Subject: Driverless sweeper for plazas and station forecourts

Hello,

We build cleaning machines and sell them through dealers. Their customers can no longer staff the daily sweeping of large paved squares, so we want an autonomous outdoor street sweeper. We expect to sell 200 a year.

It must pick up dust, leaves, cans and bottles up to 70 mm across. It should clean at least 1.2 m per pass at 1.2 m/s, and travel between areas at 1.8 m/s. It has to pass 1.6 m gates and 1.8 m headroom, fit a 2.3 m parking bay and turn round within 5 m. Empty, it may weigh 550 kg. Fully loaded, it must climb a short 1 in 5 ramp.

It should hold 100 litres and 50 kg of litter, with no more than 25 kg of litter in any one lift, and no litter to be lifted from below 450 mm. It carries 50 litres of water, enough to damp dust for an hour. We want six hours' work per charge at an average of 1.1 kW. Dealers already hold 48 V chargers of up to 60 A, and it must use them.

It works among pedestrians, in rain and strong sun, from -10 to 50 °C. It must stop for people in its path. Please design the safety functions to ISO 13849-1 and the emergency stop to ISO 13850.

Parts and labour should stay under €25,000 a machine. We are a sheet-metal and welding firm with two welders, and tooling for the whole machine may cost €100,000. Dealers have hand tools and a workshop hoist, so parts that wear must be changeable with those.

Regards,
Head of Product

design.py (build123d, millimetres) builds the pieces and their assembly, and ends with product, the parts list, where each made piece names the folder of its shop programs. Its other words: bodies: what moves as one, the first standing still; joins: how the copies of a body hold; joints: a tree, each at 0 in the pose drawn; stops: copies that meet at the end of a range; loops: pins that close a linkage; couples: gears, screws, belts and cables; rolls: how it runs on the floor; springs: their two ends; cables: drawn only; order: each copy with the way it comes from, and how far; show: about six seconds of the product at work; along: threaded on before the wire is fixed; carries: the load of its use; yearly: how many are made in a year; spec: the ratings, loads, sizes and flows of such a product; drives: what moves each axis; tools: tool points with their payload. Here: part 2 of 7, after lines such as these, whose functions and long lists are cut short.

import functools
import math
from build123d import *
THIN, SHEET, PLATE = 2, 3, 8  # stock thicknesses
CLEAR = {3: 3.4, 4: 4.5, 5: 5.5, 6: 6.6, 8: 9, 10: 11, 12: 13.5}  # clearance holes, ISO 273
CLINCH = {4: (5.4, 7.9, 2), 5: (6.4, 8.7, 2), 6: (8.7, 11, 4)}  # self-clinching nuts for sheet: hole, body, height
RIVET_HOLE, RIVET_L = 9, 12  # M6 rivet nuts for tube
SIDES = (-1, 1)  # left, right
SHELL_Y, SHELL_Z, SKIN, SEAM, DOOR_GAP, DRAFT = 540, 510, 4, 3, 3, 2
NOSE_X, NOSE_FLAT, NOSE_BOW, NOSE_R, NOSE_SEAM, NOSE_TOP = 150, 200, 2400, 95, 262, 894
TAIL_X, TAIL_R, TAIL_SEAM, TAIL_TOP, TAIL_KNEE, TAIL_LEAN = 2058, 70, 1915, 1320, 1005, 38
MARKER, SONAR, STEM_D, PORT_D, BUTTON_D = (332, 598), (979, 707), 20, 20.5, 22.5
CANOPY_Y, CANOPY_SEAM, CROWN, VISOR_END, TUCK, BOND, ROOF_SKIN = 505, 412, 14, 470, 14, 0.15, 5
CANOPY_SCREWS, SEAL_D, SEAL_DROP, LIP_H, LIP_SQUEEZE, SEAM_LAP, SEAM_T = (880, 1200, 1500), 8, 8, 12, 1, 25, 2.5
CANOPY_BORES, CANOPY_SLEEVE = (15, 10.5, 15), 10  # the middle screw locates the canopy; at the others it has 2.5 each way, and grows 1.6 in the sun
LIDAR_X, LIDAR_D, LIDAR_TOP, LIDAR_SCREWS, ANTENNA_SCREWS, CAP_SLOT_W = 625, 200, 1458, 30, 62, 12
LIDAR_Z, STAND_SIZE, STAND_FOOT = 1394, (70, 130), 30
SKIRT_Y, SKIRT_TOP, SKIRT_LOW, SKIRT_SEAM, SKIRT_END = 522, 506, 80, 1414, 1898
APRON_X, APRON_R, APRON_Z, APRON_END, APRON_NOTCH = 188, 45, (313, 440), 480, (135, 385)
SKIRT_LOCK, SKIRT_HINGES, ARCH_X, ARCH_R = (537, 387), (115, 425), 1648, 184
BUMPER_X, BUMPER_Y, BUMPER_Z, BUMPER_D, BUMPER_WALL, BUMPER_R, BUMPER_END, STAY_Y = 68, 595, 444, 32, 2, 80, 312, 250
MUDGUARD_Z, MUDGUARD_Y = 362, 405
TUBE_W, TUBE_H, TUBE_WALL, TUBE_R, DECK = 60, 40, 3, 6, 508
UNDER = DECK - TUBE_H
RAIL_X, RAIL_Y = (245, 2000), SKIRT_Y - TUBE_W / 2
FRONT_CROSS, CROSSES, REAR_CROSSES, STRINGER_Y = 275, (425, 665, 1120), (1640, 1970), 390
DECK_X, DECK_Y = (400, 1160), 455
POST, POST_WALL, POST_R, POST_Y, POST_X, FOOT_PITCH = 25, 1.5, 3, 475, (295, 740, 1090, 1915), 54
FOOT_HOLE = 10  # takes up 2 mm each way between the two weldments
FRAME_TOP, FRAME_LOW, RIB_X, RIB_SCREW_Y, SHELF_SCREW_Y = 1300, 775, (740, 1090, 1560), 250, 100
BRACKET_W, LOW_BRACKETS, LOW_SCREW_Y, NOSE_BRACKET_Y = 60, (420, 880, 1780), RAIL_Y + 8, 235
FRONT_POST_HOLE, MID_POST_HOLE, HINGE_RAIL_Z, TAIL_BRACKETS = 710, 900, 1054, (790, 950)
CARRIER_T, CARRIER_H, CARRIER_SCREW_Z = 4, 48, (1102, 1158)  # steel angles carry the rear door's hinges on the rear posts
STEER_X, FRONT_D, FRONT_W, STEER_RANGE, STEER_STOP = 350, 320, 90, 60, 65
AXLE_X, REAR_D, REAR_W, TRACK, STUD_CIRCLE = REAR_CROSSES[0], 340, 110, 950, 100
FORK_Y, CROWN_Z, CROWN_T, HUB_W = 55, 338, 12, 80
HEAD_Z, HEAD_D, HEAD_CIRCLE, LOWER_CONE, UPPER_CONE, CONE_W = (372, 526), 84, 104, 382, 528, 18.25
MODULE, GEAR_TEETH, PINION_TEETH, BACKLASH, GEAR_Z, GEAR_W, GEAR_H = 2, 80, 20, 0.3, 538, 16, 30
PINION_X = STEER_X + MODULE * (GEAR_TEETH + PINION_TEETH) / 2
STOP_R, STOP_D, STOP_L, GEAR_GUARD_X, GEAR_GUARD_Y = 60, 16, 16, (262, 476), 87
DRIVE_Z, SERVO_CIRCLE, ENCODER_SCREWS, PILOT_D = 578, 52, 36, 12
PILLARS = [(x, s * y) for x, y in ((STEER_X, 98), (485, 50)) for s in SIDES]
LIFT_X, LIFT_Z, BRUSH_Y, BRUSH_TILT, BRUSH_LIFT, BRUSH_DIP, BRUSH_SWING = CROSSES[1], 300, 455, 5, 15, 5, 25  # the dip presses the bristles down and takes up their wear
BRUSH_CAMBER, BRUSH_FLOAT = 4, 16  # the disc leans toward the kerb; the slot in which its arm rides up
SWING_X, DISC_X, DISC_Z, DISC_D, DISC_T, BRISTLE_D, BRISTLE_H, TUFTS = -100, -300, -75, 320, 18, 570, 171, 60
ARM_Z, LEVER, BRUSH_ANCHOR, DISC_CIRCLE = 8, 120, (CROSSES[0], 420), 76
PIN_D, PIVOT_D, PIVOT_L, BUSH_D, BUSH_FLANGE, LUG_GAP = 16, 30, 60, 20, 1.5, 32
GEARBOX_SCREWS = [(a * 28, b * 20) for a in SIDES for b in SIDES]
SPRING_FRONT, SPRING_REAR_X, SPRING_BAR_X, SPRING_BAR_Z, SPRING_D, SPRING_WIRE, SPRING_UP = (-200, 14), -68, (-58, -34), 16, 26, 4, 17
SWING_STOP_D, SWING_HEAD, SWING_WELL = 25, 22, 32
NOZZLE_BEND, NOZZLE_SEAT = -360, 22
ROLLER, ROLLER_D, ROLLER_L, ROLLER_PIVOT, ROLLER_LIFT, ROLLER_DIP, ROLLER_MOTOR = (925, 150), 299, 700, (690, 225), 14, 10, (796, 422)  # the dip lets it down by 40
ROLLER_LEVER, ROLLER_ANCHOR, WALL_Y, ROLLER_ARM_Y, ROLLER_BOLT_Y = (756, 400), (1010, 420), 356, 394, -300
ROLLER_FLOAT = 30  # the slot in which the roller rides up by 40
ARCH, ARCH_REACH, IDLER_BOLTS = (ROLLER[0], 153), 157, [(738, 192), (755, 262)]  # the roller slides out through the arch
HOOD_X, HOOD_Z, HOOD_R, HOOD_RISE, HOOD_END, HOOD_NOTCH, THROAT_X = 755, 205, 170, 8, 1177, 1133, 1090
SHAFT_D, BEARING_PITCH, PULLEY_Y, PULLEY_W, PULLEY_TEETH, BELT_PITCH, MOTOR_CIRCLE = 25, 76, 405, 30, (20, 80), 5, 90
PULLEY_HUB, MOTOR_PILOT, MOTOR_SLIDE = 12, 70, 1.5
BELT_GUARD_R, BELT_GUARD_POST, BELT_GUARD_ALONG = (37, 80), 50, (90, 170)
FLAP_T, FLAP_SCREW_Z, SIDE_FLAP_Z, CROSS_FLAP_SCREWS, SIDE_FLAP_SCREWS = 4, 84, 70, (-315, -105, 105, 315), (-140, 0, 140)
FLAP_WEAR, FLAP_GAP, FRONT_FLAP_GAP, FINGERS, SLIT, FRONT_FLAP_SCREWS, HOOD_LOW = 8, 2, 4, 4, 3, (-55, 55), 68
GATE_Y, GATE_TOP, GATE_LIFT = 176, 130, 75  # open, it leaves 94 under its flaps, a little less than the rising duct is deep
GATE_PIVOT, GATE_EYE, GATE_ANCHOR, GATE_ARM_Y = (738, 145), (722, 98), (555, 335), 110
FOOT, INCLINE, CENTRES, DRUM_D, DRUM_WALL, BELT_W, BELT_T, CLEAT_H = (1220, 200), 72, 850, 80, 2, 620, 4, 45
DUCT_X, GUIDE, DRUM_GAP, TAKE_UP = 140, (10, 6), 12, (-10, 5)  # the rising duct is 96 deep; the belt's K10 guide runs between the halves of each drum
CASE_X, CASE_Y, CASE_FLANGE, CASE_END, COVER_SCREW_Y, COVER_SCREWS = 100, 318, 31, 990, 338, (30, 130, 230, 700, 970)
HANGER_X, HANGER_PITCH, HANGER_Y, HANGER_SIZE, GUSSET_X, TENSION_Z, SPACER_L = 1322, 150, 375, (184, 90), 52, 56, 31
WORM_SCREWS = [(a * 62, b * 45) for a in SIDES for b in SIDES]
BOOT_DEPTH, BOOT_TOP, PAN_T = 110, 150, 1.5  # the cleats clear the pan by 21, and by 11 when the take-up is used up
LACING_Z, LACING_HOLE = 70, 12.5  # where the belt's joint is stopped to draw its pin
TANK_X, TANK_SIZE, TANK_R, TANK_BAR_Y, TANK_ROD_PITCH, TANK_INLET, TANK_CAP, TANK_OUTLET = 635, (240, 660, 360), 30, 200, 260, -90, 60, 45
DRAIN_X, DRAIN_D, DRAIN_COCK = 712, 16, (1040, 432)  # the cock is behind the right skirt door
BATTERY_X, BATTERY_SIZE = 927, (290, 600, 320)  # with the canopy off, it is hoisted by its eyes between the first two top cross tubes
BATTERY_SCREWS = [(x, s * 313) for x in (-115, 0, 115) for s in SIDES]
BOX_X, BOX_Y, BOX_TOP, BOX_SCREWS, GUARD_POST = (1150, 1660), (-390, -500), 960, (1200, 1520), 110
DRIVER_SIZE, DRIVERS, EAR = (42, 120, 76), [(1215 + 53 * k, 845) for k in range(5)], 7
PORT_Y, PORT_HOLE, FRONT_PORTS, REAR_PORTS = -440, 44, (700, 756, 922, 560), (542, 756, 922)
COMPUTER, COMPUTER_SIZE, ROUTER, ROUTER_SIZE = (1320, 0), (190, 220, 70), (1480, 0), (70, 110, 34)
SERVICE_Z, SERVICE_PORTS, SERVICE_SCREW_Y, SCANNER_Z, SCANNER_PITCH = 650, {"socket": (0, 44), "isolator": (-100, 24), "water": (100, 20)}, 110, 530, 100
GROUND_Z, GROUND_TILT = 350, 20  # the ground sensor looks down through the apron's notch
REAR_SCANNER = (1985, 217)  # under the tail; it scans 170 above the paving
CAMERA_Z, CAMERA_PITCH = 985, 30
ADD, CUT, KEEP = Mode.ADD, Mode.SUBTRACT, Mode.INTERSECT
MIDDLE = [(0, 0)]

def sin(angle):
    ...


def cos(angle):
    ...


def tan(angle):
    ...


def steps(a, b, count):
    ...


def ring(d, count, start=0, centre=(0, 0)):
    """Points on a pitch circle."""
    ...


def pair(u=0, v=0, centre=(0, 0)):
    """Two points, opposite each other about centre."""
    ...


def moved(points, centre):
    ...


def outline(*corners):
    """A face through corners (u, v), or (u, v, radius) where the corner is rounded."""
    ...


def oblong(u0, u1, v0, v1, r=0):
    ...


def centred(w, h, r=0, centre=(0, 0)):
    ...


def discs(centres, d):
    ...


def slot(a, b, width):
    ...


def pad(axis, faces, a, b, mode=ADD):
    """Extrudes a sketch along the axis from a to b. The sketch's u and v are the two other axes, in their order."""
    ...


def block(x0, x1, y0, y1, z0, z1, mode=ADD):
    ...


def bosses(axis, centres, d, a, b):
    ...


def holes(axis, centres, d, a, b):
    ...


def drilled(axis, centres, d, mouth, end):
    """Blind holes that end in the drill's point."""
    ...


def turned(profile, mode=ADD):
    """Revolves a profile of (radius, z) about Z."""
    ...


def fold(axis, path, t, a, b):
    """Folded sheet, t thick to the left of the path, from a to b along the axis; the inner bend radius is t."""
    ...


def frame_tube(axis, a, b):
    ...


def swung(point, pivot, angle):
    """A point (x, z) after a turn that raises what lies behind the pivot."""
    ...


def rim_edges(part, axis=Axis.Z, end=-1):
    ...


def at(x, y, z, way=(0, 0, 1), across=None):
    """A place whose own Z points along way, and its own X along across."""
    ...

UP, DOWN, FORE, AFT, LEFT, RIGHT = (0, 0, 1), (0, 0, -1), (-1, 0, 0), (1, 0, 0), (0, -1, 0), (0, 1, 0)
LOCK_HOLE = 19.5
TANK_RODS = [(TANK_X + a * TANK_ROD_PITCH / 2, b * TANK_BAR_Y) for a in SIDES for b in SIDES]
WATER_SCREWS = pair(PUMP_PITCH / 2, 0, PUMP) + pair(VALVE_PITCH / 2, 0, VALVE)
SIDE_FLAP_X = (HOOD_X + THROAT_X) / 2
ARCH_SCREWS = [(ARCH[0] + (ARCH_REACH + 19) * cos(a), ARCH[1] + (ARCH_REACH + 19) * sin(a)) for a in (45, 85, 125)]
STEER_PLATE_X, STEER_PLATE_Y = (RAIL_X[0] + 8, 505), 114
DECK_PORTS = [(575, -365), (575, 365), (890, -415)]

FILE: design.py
def make_deck():
    with BuildPart() as part:
        pad("Z", oblong(*DECK_X, -DECK_Y, DECK_Y, 10), DECK, DECK + SHEET)
        pad("Z", centred(2 * (STEER_PLATE_X[1] + 6 - DECK_X[0]), 2 * STEER_PLATE_Y + 12, 14, (DECK_X[0], 0)), DECK, DECK + SHEET, CUT)
        pad("Z", [centred(230, 220, 30, (BATTERY_X, s * 135)) for s in SIDES], DECK, DECK + SHEET, CUT)
        pad("Z", [centred(86, 220, 20, (TANK_X - 50, s * 135)) for s in SIDES], DECK, DECK + SHEET, CUT)
        pad("Z", oblong(BOX_X[0] - 4, 1300, -600, BOX_Y[0] + 4, 5), DECK, DECK + SHEET, CUT)
        holes("Z", moved(BATTERY_SCREWS, (BATTERY_X, 0)) + WATER_SCREWS, CLINCH[6][0], DECK, DECK + SHEET)
        holes("Z", TANK_RODS, CLEAR[6], DECK, DECK + SHEET)
        holes("Z", DECK_PORTS, PORT_HOLE, DECK, DECK + SHEET)
        holes("Z", [(DRAIN_X, 0)], DRAIN_D + 20, DECK, DECK + SHEET)
    return part.part


def make_chamber_wall():
    """Its front edge follows the hood, which leaves the roller's motor room to dip."""
    rear, r, rise = CROSSES[2] - TUBE_W / 2, HOOD_R + THIN + 1, 14
    front, knee, back = HOOD_X + HOOD_R - r, HOOD_Z + r * tan(45 - rise / 2), rear + TUBE_W - 8
    with BuildPart() as part:
        pad("Y", outline((front, 60, 5), (THROAT_X + 10, 60, 5), (back, 160, 20), (HOOD_END + 17, 425, 10), (back, UNDER - 10, 5), (back, UNDER), (rear, UNDER), (rear, DECK), (905, DECK),
                         (905, knee + (905 - front) * tan(rise), 15), (front, knee, r)), 0, SHEET)
        pad("Y", oblong(ARCH[0] - ARCH_REACH, ARCH[0] + ARCH_REACH, -200, ARCH[1] + ARCH_REACH, ARCH_REACH), 0, SHEET, CUT)
        holes("Y", ARCH_SCREWS, CLINCH[6][0], 0, SHEET)
        holes("Y", [DRAIN_COCK], PORT_D, 0, SHEET)
    return part.part


def make_chamber_cover():
    with BuildPart() as part:
        pad("Y", outline((HOOD_X, 60, 5), (THROAT_X + 8, 60, 5), (THROAT_X + 8, 340, 100), (HOOD_X, 340, 130)), 0, SHEET)
        pad("Y", [slot(ROLLER, swung(ROLLER, ROLLER_PIVOT, a), SHAFT_D + 14) for a in (-ROLLER_DIP, ROLLER_LIFT)], 0, SHEET, CUT)
        holes("Y", ARCH_SCREWS, CLEAR[6], 0, SHEET)
        holes("Y", [(SIDE_FLAP_X + x, SIDE_FLAP_Z) for x in SIDE_FLAP_SCREWS], CLINCH[4][0], 0, SHEET)
    return part.part


def flap_holes(y):
    """For the two front flaps whose middles lie y to each side."""
    return [(s * y + u, FLAP_SCREW_Z) for s in SIDES for u in FRONT_FLAP_SCREWS]


def make_roller_hood():
    knee = HOOD_Z + HOOD_R / cos(HOOD_RISE) - HOOD_R * tan(HOOD_RISE)
    with BuildPart() as part:
        fold("Y", [(HOOD_X, HOOD_LOW), (HOOD_X, knee, HOOD_R), (HOOD_END, knee + (HOOD_END - HOOD_X) * tan(HOOD_RISE))], THIN, -WALL_Y, WALL_Y)
        add(Pos(HOOD_NOTCH, 0, knee + (HOOD_NOTCH - HOOD_X) * tan(HOOD_RISE)) * Rot(0, -HOOD_RISE, 0) * Pos(0, -CASE_Y - 6, -5) * Solid.make_box(60, 2 * CASE_Y + 12, 10), mode=CUT)  # for the rising duct
        pad("X", oblong(-GATE_Y - SLIT / 2, GATE_Y + SLIT / 2, 0, GATE_TOP + SLIT, 3), HOOD_X - THIN, HOOD_X, CUT)
        holes("X", flap_holes(1.5 * GATE_Y), CLINCH[4][0], HOOD_X - THIN, HOOD_X)
    return part.part


def make_litter_gate():
    """Carries the two middle front flaps, and swings them forward and up to let cans and bottles in."""
    with BuildPart() as part:
        pad("X", oblong(SLIT / 2 - GATE_Y, GATE_Y - SLIT / 2, HOOD_LOW, GATE_TOP, 3), HOOD_X - THIN, HOOD_X)
        holes("X", flap_holes(GATE_Y / 2), CLINCH[4][0], HOOD_X - THIN, HOOD_X)
    return part.part


def make_gate_arm():
    (x, z), (u, v), face, low = GATE_PIVOT, GATE_EYE, HOOD_X - THIN, GATE_TOP - 20
    with BuildPart() as part:
        pad("Y", outline((face, GATE_TOP - 1), (face, low), (face - 12, low, 2), (u + 13, v - 13, 11), (u - 18, v - 13, 11), (x - 10, z + 13, 11), (x + 12, z + 13, 11), (x + 12, GATE_TOP + 3, 2)), -PLATE / 2, PLATE / 2)
        holes("Y", [GATE_PIVOT, GATE_EYE], EYE_HOLE, -PLATE / 2, PLATE / 2)
    return part.part


def make_gate_lug():
    (x, z), face = GATE_PIVOT, HOOD_X - THIN
    with BuildPart() as part:
        pad("Y", outline((face, z - 9), (face, z + 45), (x - 14, z + 12, 12), (x - 14, z - 14, 13), (x + 8, z - 14, 6)), 0, PLATE)
        holes("Y", [GATE_PIVOT], EYE_HOLE, 0, PLATE)
    return part.part


def make_gate_anchor():
    (x, z), cross = GATE_ANCHOR, CROSSES[1]
    with BuildPart() as part:
        pad("Y", outline((cross - 24, UNDER), (x - 24, z - 2, 14), (x + 6, z - 22, 14), (cross + 24, UNDER - 16, 20), (cross + 24, UNDER)), -PLATE / 2, PLATE / 2)
        holes("Y", [GATE_ANCHOR], EYE_HOLE, -PLATE / 2, PLATE / 2)
    return part.part


def make_throat_plate():
    """Leads what falls short of the belt back to the roller."""
    with BuildPart() as part:
        fold("Y", [(THROAT_X + THIN, HOOD_LOW), (THROAT_X + THIN, 140), (THROAT_X + 22, 205)], THIN, -WALL_Y, WALL_Y)
        holes("X", [(y, FLAP_SCREW_Z) for y in CROSS_FLAP_SCREWS], CLINCH[4][0], THROAT_X, THROAT_X + THIN)
    return part.part


def flap_corners(length, drop, fingers=1):
    """About the line of its screws; the flap ends drop under it, and slits part it into fingers."""
    low, high, w = -drop, FLAP_WEAR + 14, SLIT / 2
    slits = [p for u in steps(-length / 2, length / 2, fingers)[1:-1] for p in ((u - w, low, 2), (u - w, -16, 1), (u + w, -16, 1), (u + w, low, 2))]
    return [(-length / 2, low, 3), *slits, (length / 2, low, 3), (length / 2, high, 3), (-length / 2, high, 3)]


FRONT_FLAP_L, CROSS_FLAP_L, SIDE_FLAP_L = GATE_Y - SLIT, 2 * WALL_Y - 8, THROAT_X - HOOD_X
FLAPS = {"front": (flap_corners(FRONT_FLAP_L, FLAP_SCREW_Z - FRONT_FLAP_GAP, FINGERS), FRONT_FLAP_SCREWS),  # its fingers fold back over stones
         "rear": (flap_corners(CROSS_FLAP_L, FLAP_SCREW_Z - FLAP_GAP), CROSS_FLAP_SCREWS), "side": (flap_corners(SIDE_FLAP_L, SIDE_FLAP_Z - FLAP_GAP), SIDE_FLAP_SCREWS)}


def dust_flap(corners, screws):
    """It is let down in its slots as it wears."""
    with BuildPart() as part:
        pad("Z", outline(*corners), 0, FLAP_T)
        pad("Z", [slot((u, 0), (u, FLAP_WEAR), CLEAR[4]) for u in screws], 0, FLAP_T, CUT)
    return part.part


def make_front_flap():
    return dust_flap(*FLAPS["front"])


def make_rear_flap():
    return dust_flap(*FLAPS["rear"])


def make_side_flap():
    return dust_flap(*FLAPS["side"])


def strip(length, screws):
    with BuildPart() as part:
        pad("Z", centred(length, 22, 3), 0, SHEET)
        holes("Z", [(u, 0) for u in screws], CLEAR[4], 0, SHEET)
    return part.part


def make_front_strip():
    return strip(FRONT_FLAP_L, FRONT_FLAP_SCREWS)


def make_cross_strip():
    return strip(CROSS_FLAP_L, CROSS_FLAP_SCREWS)


def make_side_strip():
    return strip(SIDE_FLAP_L, SIDE_FLAP_SCREWS)


PIN_HOLE, EYE_HOLE = PIN_D + 0.3, 10.3


def make_outer_lug():
    with BuildPart() as part:
        pad("Y", outline((LIFT_X - 24, UNDER), (LIFT_X - 22, LIFT_Z - 22, 21), (LIFT_X + 22, LIFT_Z - 22, 21), (LIFT_X + 24, UNDER)), 0, PLATE)
        holes("Y", [(LIFT_X, LIFT_Z)], PIN_HOLE, 0, PLATE)
    return part.part


def make_inner_lug():
    """Carries the brush's lift pivot and, below it, the roller's."""
    x, z = ROLLER_PIVOT
    with BuildPart() as part:
        pad("Y", outline((LIFT_X - 24, UNDER), (LIFT_X - 24, LIFT_Z - 20, 30), (x - 20, z - 22, 20), (x + 26, z - 22, 20), (LIFT_X + 24, LIFT_Z + 40, 30), (LIFT_X + 24, UNDER)), 0, PLATE)
        holes("Y", [(LIFT_X, LIFT_Z), ROLLER_PIVOT], PIN_HOLE, 0, PLATE)
    return part.part


def make_brush_anchor():
    x, z = BRUSH_ANCHOR
    with BuildPart() as part:
        pad("Y", outline((x - 22, UNDER), (x - 15, z - 15, 14), (x + 15, z - 15, 14), (x + 20, UNDER)), -PLATE / 2, PLATE / 2)
        holes("Y", [BRUSH_ANCHOR], EYE_HOLE, -PLATE / 2, PLATE / 2)
    return part.part


def make_roller_anchor():
    (x, z), cross = ROLLER_ANCHOR, CROSSES[2]
    with BuildPart() as part:
        pad("Y", outline((x - 15, z + 15, 14), (x - 15, z - 15, 14), (cross + 24, z - 15, 30), (cross + 24, UNDER), (cross - 24, UNDER), (cross - 50, z + 25, 20)), 0, PLATE)
        holes("Y", [ROLLER_ANCHOR], EYE_HOLE, 0, PLATE)
    return part.part


def make_apron():
    (low, high), (notch_y, notch_z) = APRON_Z, APRON_NOTCH
    with BuildPart() as part:
        fold("Z", [(APRON_END, -SKIRT_Y), (APRON_X, -SKIRT_Y, APRON_R), (APRON_X, SKIRT_Y, APRON_R), (APRON_END, SKIRT_Y)], SHEET, low, SKIRT_TOP)
        pad("Y", oblong(0, NOSE_SEAM, high, 600, 8), -600, 600, CUT)  # the scanner's slot
        pad("X", oblong(-notch_y, notch_y, 0, notch_z, 10), 0, NOSE_SEAM, CUT)
    return part.part


def make_rear_skirt():
    z = REAR_D / 2
    with BuildPart() as part:
        fold("Z", [(SKIRT_SEAM, SKIRT_Y), (SKIRT_END - THIN, SKIRT_Y, 4), (SKIRT_END - THIN, -SKIRT_Y, 4), (SKIRT_SEAM, -SKIRT_Y)], THIN, SKIRT_LOW, SKIRT_TOP)
        pad("Y", oblong(ARCH_X - ARCH_R, ARCH_X + ARCH_R, z - 3 * ARCH_R, z + ARCH_R, ARCH_R), -600, 600, CUT)
        block(ARCH_X, 2000, -600, 600, 0, SKIRT_LOW + 18, CUT)
        block(SKIRT_END - 16, 2000, -600, 600, UNDER - 1, 600, CUT)  # the rails pass over its back
        pad("X", oblong(-380, 380, 0, 410, 40), SKIRT_END - 16, 2000, CUT)
    return part.part


def make_mudguard():
    drop = 62
    with BuildPart() as part:
        fold("Y", [(-ARCH_R + 4, MUDGUARD_Z - drop), (-ARCH_R + 4 + drop, MUDGUARD_Z), (ARCH_R + 10 - drop, MUDGUARD_Z), (ARCH_R + 10, MUDGUARD_Z - drop)], THIN, 0, SKIRT_Y - MUDGUARD_Y)
    return part.part


def make_skirt_door():
    front, rear = APRON_END + DOOR_GAP, SKIRT_SEAM - DOOR_GAP
    with BuildPart() as part:
        pad("Y", outline((front, SKIRT_TOP, 3), (front, APRON_Z[0], 3), (515, APRON_Z[0], 40), (758, 120, 10), (758, 50, 5), (1085, 50, 5), (1095, SKIRT_LOW, 5), (rear, SKIRT_LOW, 3), (rear, SKIRT_TOP, 3)), 0, SHEET)
        holes("Y", [SKIRT_LOCK], LOCK_HOLE, 0, SHEET)
    return part.part


def make_hinge_post():
    with BuildPart() as part:
        pad("Y", oblong(SKIRT_SEAM + 2, ARCH_X - ARCH_R - 2, SKIRT_LOW + 4, UNDER), 0, PLATE)
    return part.part


def make_door_stile():
    with BuildPart() as part:
        pad("Y", oblong(SKIRT_SEAM - 70, SKIRT_SEAM - 16, SKIRT_HINGES[0] - 25, SKIRT_HINGES[1] + 25, 5), 0, PLATE)
    return part.part


SILL_Z = DECK - TUBE_R - SHEET


def make_door_sill():
    """The rear door's cam drops into its slot."""
    catch = TAIL_X - 2 * SKIN + 0.3
    with BuildPart() as part:
        pad("Z", outline((RAIL_X[1], -110), (TAIL_X + 2, -60, 15), (TAIL_X + 2, 60, 15), (RAIL_X[1], 110)), SILL_Z, SILL_Z + SHEET)
        pad("Z", oblong(catch - 9, catch, -32, 32, 2), SILL_Z, SILL_Z + SHEET, CUT)
    return part.part


def make_scanner_mast():
    (x, z), y = REAR_SCANNER, SCANNER_PITCH / 2 + 18
    with BuildPart() as part:
        fold("Z", [(x - 35, -y), (x, -y), (x, y), (x - 35, y)], THIN, z - 17, UNDER)
        pad("X", oblong(24 - y, y - 24, z + 40, UNDER - 40, 20), x - THIN, x, CUT)
        holes("X", pair(SCANNER_PITCH / 2, 0, (0, z)), CLINCH[5][0], x - THIN, x)
    return part.part


def bumper_line():
    with BuildLine() as line:
        FilletPolyline((BUMPER_END, -BUMPER_Y), (BUMPER_X, -BUMPER_Y), (BUMPER_X, BUMPER_Y), (BUMPER_END, BUMPER_Y), radius=BUMPER_R)
    return line.wire()


BUMPER_LINE = bumper_line()


def along_bumper(d, centre=(0, 0), mode=ADD):
    """Sweeps a circle from end to end of the bumper; centre is about the tube's axis, with the outside toward -u."""
    sweep(Pos(BUMPER_END, -BUMPER_Y, 0) * Plane.YZ.location * discs([centre], d)[0], BUMPER_LINE, mode=mode)


def make_bumper():
    with BuildPart() as part:
        along_bumper(BUMPER_D)
        along_bumper(BUMPER_D - 2 * BUMPER_WALL, mode=CUT)
    return part.part


def make_front_stay():
    x, top = BUMPER_X + BUMPER_D / 2, APRON_Z[1]
    with BuildPart() as part:
        pad("Y", outline((x, BUMPER_Z + 10), (x, BUMPER_Z - 12), (APRON_X - SHEET, BUMPER_Z - 22), (APRON_X - SHEET, top), (FRONT_CROSS + 22, top, 10), (FRONT_CROSS + 22, UNDER), (RAIL_X[0] - 20, UNDER)),
            -PLATE / 2, PLATE / 2)
    return part.part


def make_side_stay():
    with BuildPart() as part:
        pad("Z", oblong(-20, 20, SKIRT_Y + SHEET, BUMPER_Y - BUMPER_D / 2), -PLATE / 2, PLATE / 2)
    return part.part


# ---------------------------------------------------------------- upper frame

POST_FOOT = DECK + SHEET


def post(top, along_x, along_y=()):
    with BuildPart() as part:
        frame_tube("Z", POST_FOOT, top)
        holes("X", [(0, z) for z in along_x], RIVET_HOLE, -POST, POST)
        if along_y:
            holes("Y", [(0, z) for z in along_y], RIVET_HOLE, -POST, POST)
    return part.part


def make_front_post():
    return post(FRAME_LOW - POST, [FRONT_POST_HOLE])


def make_middle_post():
    return post(FRAME_TOP - POST, [MID_POST_HOLE, HINGE_RAIL_Z])


def make_rear_post():
    return post(FRAME_TOP - POST, [HINGE_RAIL_Z], TAIL_BRACKETS + CARRIER_SCREW_Z)


def make_post_foot():
    """Drawn about its post; the screws lie on the rail's middle line, outboard of it."""
    with BuildPart() as part:
        pad("Z", oblong(-FOOT_PITCH / 2 - 14, FOOT_PITCH / 2 + 14, -POST / 2 - 4, RAIL_Y - POST_Y + 14, 4), 0, SHEET)
        holes("Z", pair(FOOT_PITCH / 2, 0, (0, RAIL_Y - POST_Y)), FOOT_HOLE, 0, SHEET)
        holes("Z", MIDDLE, 7, 0, SHEET)  # drains the post
    return part.part


def make_top_rail():
    with BuildPart() as part:
        frame_tube("X", POST_X[1] - POST / 2, POST_X[3] + POST / 2)
        holes("Y", [(x, 0) for x in CANOPY_SCREWS], RIVET_HOLE, -POST, POST)
    return part.part


def make_waist_rail():
    with BuildPart() as part:
        frame_tube("X", POST_X[0] - POST / 2, POST_X[1] - POST / 2)
    return part.part


def frame_cross(along_x, along_z):
    with BuildPart() as part:
        frame_tube("Y", POST / 2 - POST_Y, POST_Y - POST / 2)
        holes("X", pair(along_x), RIVET_HOLE, -POST, POST)
        holes("Z", pair(0, along_z), RIVET_HOLE, -POST, POST)
    return part.part


def make_top_cross():
    return frame_cross(RIB_SCREW_Y, SHELF_SCREW_Y)


def make_nose_cross():
    return frame_cross(CAMERA_PITCH / 2, NOSE_BRACKET_Y)


SHELF_Z = FRAME_TOP - POST
STAND_SCREWS = [(a * 20, b * (STAND_SIZE[1] / 2 + 18)) for a in SIDES for b in SIDES]


def ears(centre, size):
    """Where the two screws of a cased unit lie."""
    return pair(0, size[1] / 2 + EAR, centre)


def shelf(y, t, x0, x1):
    fold("X", [(y, SHELF_Z - 28), (y, SHELF_Z), (-y, SHELF_Z), (-y, SHELF_Z - 28)], t, x0, x1)


def make_computer_shelf():
    """Hangs behind the battery's way out."""
    with BuildPart() as part:
        shelf(145, SHEET, RIB_X[1] - POST / 2, RIB_X[2] + POST / 2)
        holes("Z", [(x, s * SHELF_SCREW_Y) for x in RIB_X[1:] for s in SIDES], CLEAR[6], SHELF_Z - SHEET, SHELF_Z)
        holes("Z", ears(COMPUTER, COMPUTER_SIZE) + ears(ROUTER, ROUTER_SIZE), CLINCH[4][0], SHELF_Z - SHEET, SHELF_Z)
    return part.part


def make_lidar_shelf():
    """Welded under the first top cross tube, ahead of the battery's way out."""
    with BuildPart() as part:
        shelf(110, THIN, LIDAR_X - STAND_SIZE[0] / 2 - 5, RIB_X[0] + POST / 2)
        holes("Z", moved(STAND_SCREWS, (LIDAR_X, 0)), CLINCH[4][0], SHELF_Z - THIN, SHELF_Z)
    return part.part


def make_lidar_stand():
    """Holds the lidar on the frame that carries the IMU; the canopy lifts off over it."""
    x, y, h = STAND_SIZE[0] / 2, STAND_SIZE[1] / 2, LIDAR_Z - SHELF_Z - SHEET
    with BuildPart() as part:
        fold("X", [(-y - STAND_FOOT, 0), (-y, 0), (-y, h), (y, h), (y, 0), (y + STAND_FOOT, 0)], SHEET, -x, x)
        holes("Z", STAND_SCREWS, CLEAR[4], 0, SHEET)
        holes("Z", pair(0, LIDAR_SCREWS), CLEAR[5], h, h + SHEET)
    return part.part


CAMERA_X = POST_X[0] - POST / 2 - SHEET


def make_camera_mast():
    with BuildPart() as part:
        pad("X", oblong(-28, 28, FRAME_LOW - POST, CAMERA_Z + 22, 5), CAMERA_X, CAMERA_X + SHEET)
        holes("X", pair(CAMERA_PITCH / 2, 0, (0, FRAME_LOW - POST / 2)), CLEAR[6], CAMERA_X, CAMERA_X + SHEET)
        holes("X", pair(CAMERA_PITCH / 2, 0, (0, CAMERA_Z)), CLEAR[4], CAMERA_X, CAMERA_X + SHEET)
        holes("X", [(0, CAMERA_Z)], 13, CAMERA_X, CAMERA_X + SHEET)
    return part.part


SERVICE_X = RAIL_X[0] - SHEET


def make_service_plate():
    with BuildPart() as part:
        half = [(66, GROUND_Z - 22, 10), (66, UNDER - 8, 10), (145, UNDER - 8, 10), (145, SERVICE_Z + 50, 10)]
        pad("X", outline(*half, *[(-y, z, r) for y, z, r in half[::-1]]), SERVICE_X, RAIL_X[0])
        holes("X", pair(SERVICE_SCREW_Y, 0, (0, DECK - TUBE_H / 2)), CLEAR[6], SERVICE_X, RAIL_X[0])
        holes("X", [p for z in (SCANNER_Z, GROUND_Z) for p in pair(SCANNER_PITCH / 2, 0, (0, z))], CLINCH[5][0], SERVICE_X, RAIL_X[0])
        for y, d in SERVICE_PORTS.values():
            holes("X", [(y, SERVICE_Z)], d + 0.4, SERVICE_X, RAIL_X[0])
    return part.part


# ---------------------------------------------------------------- steering

FRONT_Z, COLLAR_D, SEAT_D, ENCODER_D, KEY_FLOOR = FRONT_D / 2, 50, 35, 10, SHAFT_D / 2 - 4
CONE_SEAT, SLIP_SEAT, CUP_SEAT = SEAT_D + 0.02, SEAT_D - 0.02, 72 - 0.03  # m5 for the lower cone, g6 for the one that the nut sets, N7
STEM_TOP, GEAR_TOP, STEM_KEY = 624, GEAR_Z + GEAR_H, (GEAR_Z + 1, GEAR_Z + 29)
STEM = [(0, CROWN_Z), (14.5, CROWN_Z), (15, CROWN_Z + 0.5), (15, CROWN_Z + CROWN_T), (COLLAR_D / 2, CROWN_Z + CROWN_T), (COLLAR_D / 2, LOWER_CONE - 1.5), (COLLAR_D / 2 - 1, LOWER_CONE), (CONE_SEAT / 2, LOWER_CONE),
        (CONE_SEAT / 2, LOWER_CONE + 17), (SLIP_SEAT / 2, LOWER_CONE + 20),
        (SLIP_SEAT / 2, UPPER_CONE - 4), (SEAT_D / 2 - 1.2, UPPER_CONE - 4), (SEAT_D / 2 - 1.2, UPPER_CONE - 1), (SLIP_SEAT / 2, UPPER_CONE - 1), (SLIP_SEAT / 2, GEAR_Z - 1), (SEAT_D / 2 - 1, GEAR_Z),
        (SHAFT_D / 2 - 0.02, GEAR_Z), (SHAFT_D / 2 - 0.02, GEAR_TOP), (SHAFT_D / 2 - 1, GEAR_TOP + 1), (ENCODER_D / 2, GEAR_TOP + 1), (ENCODER_D / 2, STEM_TOP - 0.5), (ENCODER_D / 2 - 0.5, STEM_TOP), (0, STEM_TOP)]
HEAD_OUTSIDE = [(HEAD_D / 2 - 1, HEAD_Z[0]), (HEAD_D / 2, HEAD_Z[0] + 1), (HEAD_D / 2, DECK + PLATE), (62, DECK + PLATE), (62, HEAD_Z[1] - 1), (61, HEAD_Z[1])]
HEAD_BORE = [(37, HEAD_Z[1]), (CUP_SEAT / 2, HEAD_Z[1] - 1), (CUP_SEAT / 2, UPPER_CONE - CONE_W), (31, UPPER_CONE - CONE_W),
             (31, LOWER_CONE + CONE_W), (CUP_SEAT / 2, LOWER_CONE + CONE_W), (CUP_SEAT / 2, HEAD_Z[0] + 1), (37, HEAD_Z[0])]  # 30207 cups
FRONT_AXLE = [(0, -FORK_Y), (SHAFT_D / 2 - 1, -FORK_Y), (SHAFT_D / 2, 1 - FORK_Y), (SHAFT_D / 2, HUB_W / 2), (16, HUB_W / 2), (16, FORK_Y - 1), (15, FORK_Y), (0, FORK_Y)]  # 6205 seats
AXLE_TAP, SET_SCREW_Z = 22, GEAR_H - 7
STOP_ANGLE = STEER_STOP + 2 * math.degrees(math.asin(STOP_D / 2 / STOP_R))
STOPS = [(STEER_X - STOP_R * cos(STOP_ANGLE), s * STOP_R * sin(STOP_ANGLE)) for s in SIDES]
GEAR_HUB, PINION_HUB, PINION_BORE = 50, 32, 14


def keyseat(axis, a, b):
    """For a DIN 6885 key 8 x 7 in a 25 shaft; it opens toward +X."""
    pad("X", slot((0, a + 4), (0, b - 4), 8) if axis == "Z" else slot((a + 4, 0), (b - 4, 0), 8), KEY_FLOOR, SHAFT_D, CUT)


def make_steering_stem():
    with BuildPart() as part:
        turned(STEM)
        keyseat("Z", *STEM_KEY)
    return part.part


def make_steering_head():
    with BuildPart() as part:
        turned(HEAD_OUTSIDE + HEAD_BORE)
        holes("Z", ring(HEAD_CIRCLE, 4, 45), CLEAR[8], DECK, HEAD_Z[1])
    return part.part


def make_fork_crown():
    with BuildPart() as part:
        pad("Z", centred(92, 2 * (FORK_Y + PLATE + 8), 10), 0, CROWN_T)
        holes("Z", MIDDLE, 30.3, 0, CROWN_T)
    return part.part


def make_fork_leg():
    with BuildPart() as part:
        pad("Y", outline((-40, CROWN_Z), (-24, FRONT_Z - 26, 22), (24, FRONT_Z - 26, 22), (40, CROWN_Z)), 0, PLATE)
        holes("Y", [(0, FRONT_Z)], CLEAR[12], 0, PLATE)
    return part.part


def make_front_axle():
    with BuildPart() as part:
        turned(FRONT_AXLE)
        for s in SIDES:
            drilled("Z", MIDDLE, 12, s * FORK_Y, s * (FORK_Y - AXLE_TAP))
    return part.part


def sleeve(d, wall, length):
    with BuildPart() as part:
        bosses("Z", MIDDLE, d, 0, length)
        holes("Z", MIDDLE, d - 2 * wall, 0, length)
    return part.part


SLEEVES = {"hub_spacer": (32, 3, HUB_W - 30), "axle_spacer": (32, 3, FORK_Y - HUB_W / 2), "drive_pillar": (16, 3.5, DRIVE_Z - DECK - PLATE), "worm_spacer": (14, 3.5, SPACER_L),
           "stop_sleeve": (STOP_D, 3.5, STOP_L), "swing_stop": (SWING_STOP_D, 8, STOP_L), "cheek_boss": (25, 5, CANOPY_Y - SKIN - POST_Y - POST / 2),
           "canopy_sleeve": (CANOPY_SLEEVE, 1.5, CANOPY_Y + THIN - POST_Y - POST / 2),  # takes the screw's force, so that the cheek can slide
           "rod_sleeve": (12, 2.5, TANK_SIZE[2] - 5.2),  # stands on an M6 nut
           "pivot_tube": (PIVOT_D, 5.5, PIVOT_L), "torque_tube": (PIVOT_D, 5.5, 2 * (BRUSH_Y - LUG_GAP - PLATE - 2)), "drum_tube": (DRUM_D, DRUM_WALL, (BELT_W - DRUM_GAP) / 2)}


def make_hub_spacer():
    return sleeve(*SLEEVES["hub_spacer"])


def make_axle_spacer():
    return sleeve(*SLEEVES["axle_spacer"])


def make_cheek_boss():
    return sleeve(*SLEEVES["cheek_boss"])


def make_canopy_sleeve():
    return sleeve(*SLEEVES["canopy_sleeve"])


def make_stop_sleeve():
    return sleeve(*SLEEVES["stop_sleeve"])


def make_swing_stop():
    return sleeve(*SLEEVES["swing_stop"])


def make_drive_pillar():
    return sleeve(*SLEEVES["drive_pillar"])


def teeth(count):
    """Involute teeth, 20 degrees, with one tooth on +X."""
    pitch = MODULE * count / 2
    base, tip, root = pitch * cos(20), pitch + MODULE, pitch - 1.25 * MODULE

    def half(r):
        a = math.acos(min(base / r, 1))
        return math.degrees((math.pi * MODULE - BACKLASH) / (4 * pitch) + tan(20) - math.radians(20) - math.tan(a) + a)

    def polar(r, a):
        return Vector(r * cos(a), r * sin(a))

    edges, start = [], max(base, root)
    for k in range(count):
        a = 360 * k / count
        for s in SIDES:
            edges.append(Edge.make_three_point_arc(*[polar(r, a + s * half(r)) for r in (start, 0.6 * start + 0.4 * tip, tip)]))
            if start > root:
                edges.append(Edge.make_line(polar(root, a + s * half(root)), polar(start, a + s * half(start))))
        edges.append(Edge.make_three_point_arc(*[polar(tip, a + s * half(tip)) for s in (-1, 0, 1)]))
        edges.append(Edge.make_three_point_arc(polar(root, a + half(root)), polar(root, a + 180 / count), polar(root, a + 360 / count - half(root))))
    return Face(Wire(edges))


GEARS = {"gear": (GEAR_TEETH, GEAR_HUB, SHAFT_D, 8, SHAFT_D / 2 + 3.3), "pinion": (PINION_TEETH, PINION_HUB, PINION_BORE, 5, PINION_BORE / 2 + 2.3)}  # teeth, hub, bore, DIN 6885 keyway


def spur(count, hub, bore, key_w, key_to):
    with BuildPart() as part:
        pad("Z", teeth(count), 0, GEAR_W)
        bosses("Z", MIDDLE, hub, GEAR_W, GEAR_H)
        holes("Z", MIDDLE, bore, 0, GEAR_H)
        block(0, key_to, -key_w / 2, key_w / 2, 0, GEAR_H, CUT)
        holes("Y", [(0, SET_SCREW_Z)], 6, 0, hub)
    return part.part


def make_steering_gear():
    with BuildPart() as part:
        add(spur(*GEARS["gear"]))
        holes("Z", [(-STOP_R, 0)], 8, 0, GEAR_W)
    return part.part


def make_steering_pinion():
    return spur(*GEARS["pinion"])


def make_drive_plate():
    """It centres itself on the stem by a bush before its screws are tightened, which sets the gears' distance."""
    z = (DRIVE_Z, DRIVE_Z + PLATE)
    with BuildPart() as part:
        pad("Z", [oblong(GEAR_GUARD_X[0] - 4, PILLARS[3][0] + 13, -GEAR_GUARD_Y - 4, GEAR_GUARD_Y + 4, 8), slot(PILLARS[0], PILLARS[1], 28)], *z)
        holes("Z", PILLARS, CLEAR[8], *z)
        holes("Z", [(STEER_X, 0)], PILOT_D, *z)
        holes("Z", [(PINION_X, 0)], 36.2, *z)
        holes("Z", ring(SERVO_CIRCLE, 4, 45, (PINION_X, 0)), CLEAR[5], *z)
        holes("Z", pair(0, ENCODER_SCREWS, (STEER_X, 0)), 4, *z)
        holes("Z", STOPS, 8, *z)
    return part.part


def make_gear_guard():
    """One half of the band round the steering gears, about its middle."""
    reach = (GEAR_GUARD_X[1] - GEAR_GUARD_X[0]) / 2
    with BuildPart() as part:
        fold("Z", [(0, GEAR_GUARD_Y), (-reach, GEAR_GUARD_Y), (-reach, -GEAR_GUARD_Y), (0, -GEAR_GUARD_Y)], THIN, DECK + PLATE + 2, DRIVE_Z)
    return part.part


# ---------------------------------------------------------------- side brush, about its lift pivot

BOSS_TOP = ARM_Z - PLATE - BUSH_FLANGE - 0.2
BOSS_LOW = BOSS_TOP - PIVOT_L
EAR_REACH, ARM_W = 40, 78
EAR_GAP = (PLATE / 2 + EAR_REACH * sin(BRUSH_SWING)) / cos(BRUSH_SWING)  # an ear meets the lift arm at the end of the swing
SPRING_REAR = (SPRING_REAR_X, ARM_W / 2 / cos(BRUSH_CAMBER) + (ARM_Z + SHEET - SPRING_BAR_Z + STOP_L) * tan(BRUSH_CAMBER) + SWING_STOP_D / 2)  # outboard the spring's post, inboard the stop
CAMBERS = [Pos(0, 0, ARM_Z + SHEET) * Rot(-s * BRUSH_CAMBER, 0, 0) * Pos(0, 0, -ARM_Z - SHEET) for s in SIDES]
SWING_L = ARM_Z - BOSS_LOW + BUSH_FLANGE + 0.3
PIN_R, PIN_TAP = PIN_D / 2 - 0.03, 18

SWING_PIN = [(0, -SWING_L), (PIN_R - 1, -SWING_L), (PIN_R, 1 - SWING_L), (PIN_R, 0), (SWING_HEAD / 2, 0), (SWING_HEAD / 2, 6), (SWING_HEAD / 2 - 1, 7), (0, 7)]
LIFT_L = 2 * (LUG_GAP + PLATE)
LIFT_PIN = [(0, -LIFT_L), (PIN_R - 1, -LIFT_L), (PIN_R, 1 - LIFT_L), (PIN_R, 0), (12, 0), (12, 4), (11, 5), (0, 5)]
HUB_TOP, HUB_LOW, HUB_BORE = DISC_Z + 10, DISC_Z - DISC_T - 6, 20
HUB_KEY = (6, HUB_BORE / 2 + 2.8)  # DIN 6885
BRUSH_HUB = [(HUB_BORE / 2, HUB_LOW), (47, HUB_LOW), (47, DISC_Z - DISC_T), (20, DISC_Z - DISC_T), (20, HUB_TOP - 1), (19, HUB_TOP), (HUB_BORE / 2 + 0.5, HUB_TOP), (HUB_BORE / 2, HUB_TOP - 0.5)]
NOZZLE = at(NOZZLE_BEND - NOZZLE_SEAT * cos(45), 0, ARM_Z + NOZZLE_SEAT * sin(45), (-1, 0, -1), RIGHT)


def make_lift_arm():
    front, step = SWING_X + PIVOT_D / 2, SWING_X + 30
    with BuildPart() as part:
        pad("Y", outline((front, BOSS_LOW + 10), (28, -28, 26), (14, LEVER + 15, 13), (-14 - BRUSH_FLOAT, LEVER + 15, 13), (SPRING_BAR_X[1] + 4, SPRING_BAR_Z, 3), (step, SPRING_BAR_Z), (step, BOSS_TOP - 8, 3), (front, BOSS_TOP - 8)),
            -PLATE / 2, PLATE / 2)
        holes("Y", MIDDLE, PIVOT_D + 0.3, -PLATE / 2, PLATE / 2)
        pad("Y", slot((0, LEVER), (-BRUSH_FLOAT, LEVER), EYE_HOLE), -PLATE / 2, PLATE / 2, CUT)  # the actuator only lifts
    return part.part


def make_pivot_tube():
    return sleeve(PIVOT_D, (PIVOT_D - BUSH_D) / 2, PIVOT_L)


def make_spring_bar():
    (x, y), (front, back) = SPRING_REAR, SPRING_BAR_X
    half = [(back, y + 11, 15), (x - 11, y + 11, 10), (x - 11, y - 11, 10), (front, y - 11, 2)]
    with BuildPart() as part:
        pad("Z", outline(*half, *[(u, -v, r) for u, v, r in half[::-1]]), 0, PLATE)
        holes("Z", pair(0, y, (x, 0)), 8, 0, PLATE)
    return part.part


def make_swing_arm():
    top, end = ARM_Z + SHEET, SWING_X + EAR_REACH
    tab = (NOZZLE_SEAT + 14) * cos(45)
    with BuildPart() as part:
        fold("X", [(ARM_W / 2, top - 30), (ARM_W / 2, top), (-ARM_W / 2, top), (-ARM_W / 2, top - 30)], SHEET, DISC_X - 42, end)
        pad("Z", oblong(end - 20, end + 10, -EAR_GAP, EAR_GAP, 3), ARM_Z, top, CUT)
        fold("Y", [(NOZZLE_BEND - tab, ARM_Z + tab), (NOZZLE_BEND, ARM_Z), (DISC_X, ARM_Z)], SHEET, -16, 16)
        holes("Z", [(SWING_X, 0)], SWING_WELL, ARM_Z, top)  # the pin's head is welded to the plate in here, on the side away from the bushes
        holes("Z", moved(GEARBOX_SCREWS, (DISC_X, 0)), CLEAR[6], ARM_Z, top)
        holes("Z", pair(0, SPRING_FRONT[1], (SPRING_FRONT[0], 0)), CLEAR[8], ARM_Z, top)
        add(NOZZLE * Solid.make_cylinder(5.15, SHEET + 2, Plane((0, 0, -SHEET - 1))), mode=CUT)
    return part.part


def make_swing_plate():
    """Lies in the channel and carries the swing pin and, in its outboard hole, the spring's post."""
    with BuildPart() as part:
        pad("Z", oblong(SPRING_FRONT[0] - 14, SWING_X + 20, -30, 30, 6), ARM_Z - PLATE, ARM_Z)
        holes("Z", [(SWING_X, 0)], PIN_D + 0.2, ARM_Z - PLATE, ARM_Z)
        holes("Z", pair(0, SPRING_FRONT[1], (SPRING_FRONT[0], 0)), 8, ARM_Z - PLATE, ARM_Z)
    return part.part


def headed_pin(profile):
    with BuildPart() as part:
        turned(profile)
        drilled("Z", MIDDLE, 8, profile[0][1], profile[0][1] + PIN_TAP)
    return part.part


def make_swing_pin():
    return headed_pin(SWING_PIN)


def make_lift_pin():
    return headed_pin(LIFT_PIN)


def make_brush_hub():
    with BuildPart() as part:
        turned(BRUSH_HUB)
        block(0, HUB_KEY[1], -HUB_KEY[0] / 2, HUB_KEY[0] / 2, HUB_LOW, HUB_TOP, CUT)
        holes("Z", ring(DISC_CIRCLE, 3), CLEAR[6], HUB_LOW, DISC_Z)
    return part.part


SPRING_POST_R, SPRING_STUD = 5, 11
SPRING_ENDS = [((camber * Pos(SPRING_FRONT[0], s * SPRING_FRONT[1], ARM_Z + SHEET + SPRING_UP)).position, Vector(SPRING_REAR[0], s * SPRING_REAR[1], SPRING_BAR_Z + PLATE + SPRING_UP))
               for s, camber in zip(SIDES, CAMBERS)]
SPRING_L, SPRING_FREE, SPRING_COILS = (SPRING_ENDS[0][1] - SPRING_ENDS[0][0]).length - 2 * SPRING_POST_R, 108, 18  # it holds the arm out against its stop with 11 N m


def make_swing_spring():
    return sleeve(SPRING_D, SPRING_WIRE, SPRING_L)


# ---------------------------------------------------------------- main roller

ROD_Y = BRUSH_Y - LUG_GAP
BELT_ANGLE = math.degrees(math.atan2(ROLLER[1] - ROLLER_MOTOR[1], ROLLER[0] - ROLLER_MOTOR[0]))


def along_belt(far):
    return (ROLLER_MOTOR[0] + far * cos(BELT_ANGLE), ROLLER_MOTOR[1] + far * sin(BELT_ANGLE))


BELT_GUARD_HOLES = [along_belt(far) for far in BELT_GUARD_ALONG]
BELT_GUARD_Y = ROLLER_ARM_Y + PLATE + BELT_GUARD_POST
ROLLER_SHAFT, ROLLER_KEY = (-ROLLER_ARM_Y - PLATE, PULLEY_Y + PULLEY_W + PULLEY_HUB), (PULLEY_Y + 5, PULLEY_Y + 37)


def belt_guard_outline(inset=0):
    return band(ROLLER_MOTOR, BELT_GUARD_R[0] - inset, ROLLER, BELT_GUARD_R[1] - inset)


PIVOT_END = [(ROLLER_PIVOT[0] - 28, ROLLER_PIVOT[1] + 25, 20), (ROLLER_PIVOT[0] - 28, ROLLER_PIVOT[1] - 20, 24)]
BEARING_END = [(ROLLER[0] + a * 62, ROLLER[1] + b * 38, 20) for a, b in ((-1, -1), (1, -1), (1, 1))]


def bearing_holes():
    holes("Y", [ROLLER], PIVOT_D + 0.3, 0, PLATE)
    holes("Y", pair(BEARING_PITCH / 2, 0, ROLLER), 8, 0, PLATE)


def make_lever_arm():
    """Ends short of the roller, which comes out on this side."""
    (x, z), ((x0, z0), (x1, z1)) = ROLLER_LEVER, IDLER_BOLTS
    u, v, _ = Vector(x, z) + (Vector(ROLLER_ANCHOR) - Vector(x, z)).normalized() * ROLLER_FLOAT  # the slot lies along the rod
    with BuildPart() as part:
        pad("Y", outline(*PIVOT_END, (x0 - 24, z0 - 20, 14), (x0 + 26, z0 - 20, 8), (x1 + 31, z1, 60), (x + 16, z - 50, 40), (u + 14, v - 14, 13), (u + 14, v + 14, 13), (x - 14, z + 15, 13)), 0, PLATE)
        holes("Y", [ROLLER_PIVOT], PIVOT_D + 0.3, 0, PLATE)
        pad("Y", slot(ROLLER_LEVER, (u, v), EYE_HOLE), 0, PLATE, CUT)  # the actuator only lifts
        holes("Y", IDLER_BOLTS, 8, 0, PLATE)
    return part.part


def make_idler_plate():
    (x0, z0), (x1, z1) = IDLER_BOLTS
    with BuildPart() as part:
        pad("Y", outline((x0 - 22, z0 - 14, 14), *BEARING_END, (ROLLER[0] - 70, ROLLER[1] + 42, 40), (x1 + 18, z1 + 18, 14), (x1 - 16, z1 + 18, 14)), 0, PLATE)
        bearing_holes()
        holes("Y", IDLER_BOLTS, CLEAR[8], 0, PLATE)
    return part.part


def make_motor_arm():
    """The motor slides along the belt to tension it."""
    x, z = ROLLER_MOTOR
    with BuildPart() as part:
        pad("Y", [outline(*PIVOT_END, *BEARING_END, (x + 30, z), (x - 46, z), (x - 46, z - 60, 30)), belt_guard_outline(), *discs([ROLLER_MOTOR], MOTOR_CIRCLE + 24)], 0, PLATE)
        holes("Y", [ROLLER_PIVOT], PIVOT_D + 0.3, 0, PLATE)
        bearing_holes()
        holes("Y", BELT_GUARD_HOLES, 5, 0, PLATE)
        pad("Y", slot(along_belt(-MOTOR_SLIDE), along_belt(MOTOR_SLIDE), MOTOR_PILOT + 0.3), 0, PLATE, CUT)
        pad("Y", [slot(a, b, CLEAR[6]) for a, b in zip(*(ring(MOTOR_CIRCLE, 4, 45 + BELT_ANGLE, along_belt(s * MOTOR_SLIDE)) for s in SIDES))], 0, PLATE, CUT)
    return part.part


def belt_guard_body(wall=0, past=0):
    """The guard as a solid, less wall; it runs past its rim by past."""
    lean, height = 6, BELT_GUARD_POST + SHEET - wall
    with BuildPart() as part:
        top = belt_guard_outline(height * tan(lean) + wall / cos(lean))
        extrude(Pos(0, ROLLER_ARM_Y + PLATE + height, 0) * Plane.XZ.location * top, amount=height - 1 + past, dir=LEFT, taper=-lean)
        fillet(rim_edges(part, Axis.Y), 7 + SHEET - wall)
    return part.part


def make_belt_guard():
    with BuildPart() as part:
        add(belt_guard_body())
        add(belt_guard_body(SHEET, 10), mode=CUT)
        holes("Y", BELT_GUARD_HOLES, CLEAR[5], BELT_GUARD_Y, BELT_GUARD_Y + SHEET)
    return part.part


BUSH_SEAT, BUSH_PILOT = 22, (19.5, 28.4)  # reamed; drilled before, and how deep


def make_torque_tube():
    length = SLEEVES["torque_tube"][2]
    with BuildPart() as part:
        add(sleeve(*SLEEVES["torque_tube"]))
        for d, depth in ((BUSH_D, BUSH_SEAT), BUSH_PILOT):
            holes("Z", MIDDLE, d, 0, depth)
            holes("Z", MIDDLE, d, length - depth, length)
    return part.part


def shaft(d, a, b):
    """Bright bar along Y, with a lead-in at each end."""
    revolve(outline((0, a), (d / 2 - 1, a), (d / 2, a + 1), (d / 2, b - 1), (d / 2 - 1, b), (0, b)), Axis.Y)


def make_roller_rod():
    with BuildPart() as part:
        shaft(PIN_D, -ROD_Y, ROD_Y)
        for s in SIDES:
            drilled("Y", MIDDLE, 8, s * ROD_Y, s * (ROD_Y - PIN_TAP))
    return part.part


def make_roller_shaft():
    with BuildPart() as part:
        shaft(SHAFT_D, *ROLLER_SHAFT)
        keyseat("Y", *ROLLER_KEY)
        holes("X", [(ROLLER_BOLT_Y, 0)], CLEAR[8], -SHAFT_D, SHAFT_D)
    return part.part


# ---------------------------------------------------------------- elevator, about its foot drum

ELEVATOR = Pos(FOOT[0], 0, FOOT[1]) * Rot(0, 90 - INCLINE, 0)
CASE_OUT, COVER_Y, BOOT_R, THROAT_TOP, LIP_Z = CASE_Y + SHEET, CASE_Y + CASE_FLANGE, 90, 172, 790
WORM_Y = CASE_OUT + SPACER_L
FOOT_SHAFT, HEAD_SHAFT, HEAD_KEY = (-CASE_OUT - 32, CASE_OUT + 32), (-CASE_OUT - 32, WORM_Y + 90), (WORM_Y + 26, WORM_Y + 58)
DRUM_DISC_Y = (DRUM_GAP / 2 + 2, BELT_W / 2 - PLATE - 2)
CASE_SCREWS = [(s * COVER_SCREW_Y, z) for z in COVER_SCREWS for s in SIDES]
BOOT_SCREWS, FRONT_COVER_SCREWS, BACK_COVER_SCREWS, HEAD_COVER_SCREWS = CASE_SCREWS[:4], CASE_SCREWS[4:], CASE_SCREWS[4:-2], CASE_SCREWS[-2:]
LACING, HANGER_REACH = ((DRUM_D + BELT_T) / 2, LACING_Z), HANGER_Y + 12 - CASE_OUT


def make_elevator_side():
    flat = CASE_X - 2 * SHEET
    with BuildPart() as part:
        fold("Z", [(-CASE_X, COVER_Y), (-CASE_X, CASE_Y), (CASE_X, CASE_Y), (CASE_X, COVER_Y)], SHEET, 0, CASE_END)
        pad("Y", outline((-flat, 0), (-flat, -4), (-CASE_X, -4), (-CASE_X, -BOOT_DEPTH, BOOT_R), (CASE_X, -BOOT_DEPTH, BOOT_R), (CASE_X, -4), (flat, -4), (flat, 0)), CASE_Y, CASE_OUT)
        pad("Y", [slot((0, z + TAKE_UP[0]), (0, z + TAKE_UP[1]), CLEAR[8] if z else SHAFT_D + 4) for z in steps(-BEARING_PITCH / 2, BEARING_PITCH / 2, 2)], CASE_Y, CASE_OUT, CUT)  # the foot slides to tension the belt
        holes("Y", [(0, CENTRES)], SHAFT_D + 4, CASE_Y, CASE_OUT)
        holes("Y", [LACING], LACING_HOLE, CASE_Y, CASE_OUT)
        pad("Y", [centred(CLEAR[8], CLEAR[8], 0, p) for p in pair(0, BEARING_PITCH / 2, (0, CENTRES))], CASE_Y, CASE_OUT, CUT)  # for the square necks of the bolts
        holes("Y", moved(WORM_SCREWS, (0, CENTRES)), CLINCH[6][0], CASE_Y, CASE_OUT)
        holes("X", [(COVER_SCREW_Y, z) for z in COVER_SCREWS], CLINCH[6][0], -CASE_X, CASE_X)
        pad("Y", [oblong(s * (flat - 4), s * (CASE_X + 1), CASE_END - 4, CASE_END + 1) for s in SIDES], CASE_Y, COVER_Y, CUT)  # for the head cover's bend
    return part.part


def make_tension_lug():
    with BuildPart() as part:
        pad("Z", oblong(-16, 16, 0, 24), 0, PLATE)
        holes("Z", [(0, 9)], 8, 0, PLATE)
    return part.part


def make_elevator_hanger():
    w, h = HANGER_SIZE[0] / 2, HANGER_SIZE[1]
    with BuildPart() as part:
        fold("X", [(0, h), (0, 0), (HANGER_REACH, 0)], SHEET, -w, w)
        pad("Y", [outline((s * w, 16), (s * w, h), (s * (GUSSET_X + 8), h)) for s in SIDES], 0, SHEET, CUT)  # clear of the sides' flanges
        holes("Z", pair(HANGER_PITCH / 2, 0, (0, HANGER_Y - CASE_OUT)), CLEAR[6], 0, SHEET)
    return part.part


def make_hanger_gusset():
    y, z = HANGER_REACH - 4, HANGER_SIZE[1] - 4
    with BuildPart() as part:
        pad("X", outline((SHEET, SHEET + 5), (SHEET + 5, SHEET), (y, SHEET), (y, SHEET + 8), (SHEET + 8, z), (SHEET, z)), -SHEET / 2, SHEET / 2)
    return part.part


def make_front_cover():
    """Stands out from the sides, so that a can or a bottle rides up behind it."""
    half = [(-CASE_X, -COVER_Y), (-CASE_X, -CASE_Y), (-DUCT_X, -CASE_Y)]
    with BuildPart() as part:
        fold("Z", half + [(x, -y) for x, y in half[::-1]], THIN, THROAT_TOP, CASE_END)
        holes("X", FRONT_COVER_SCREWS, CLEAR[6], -CASE_X - THIN, -CASE_X)
    return part.part
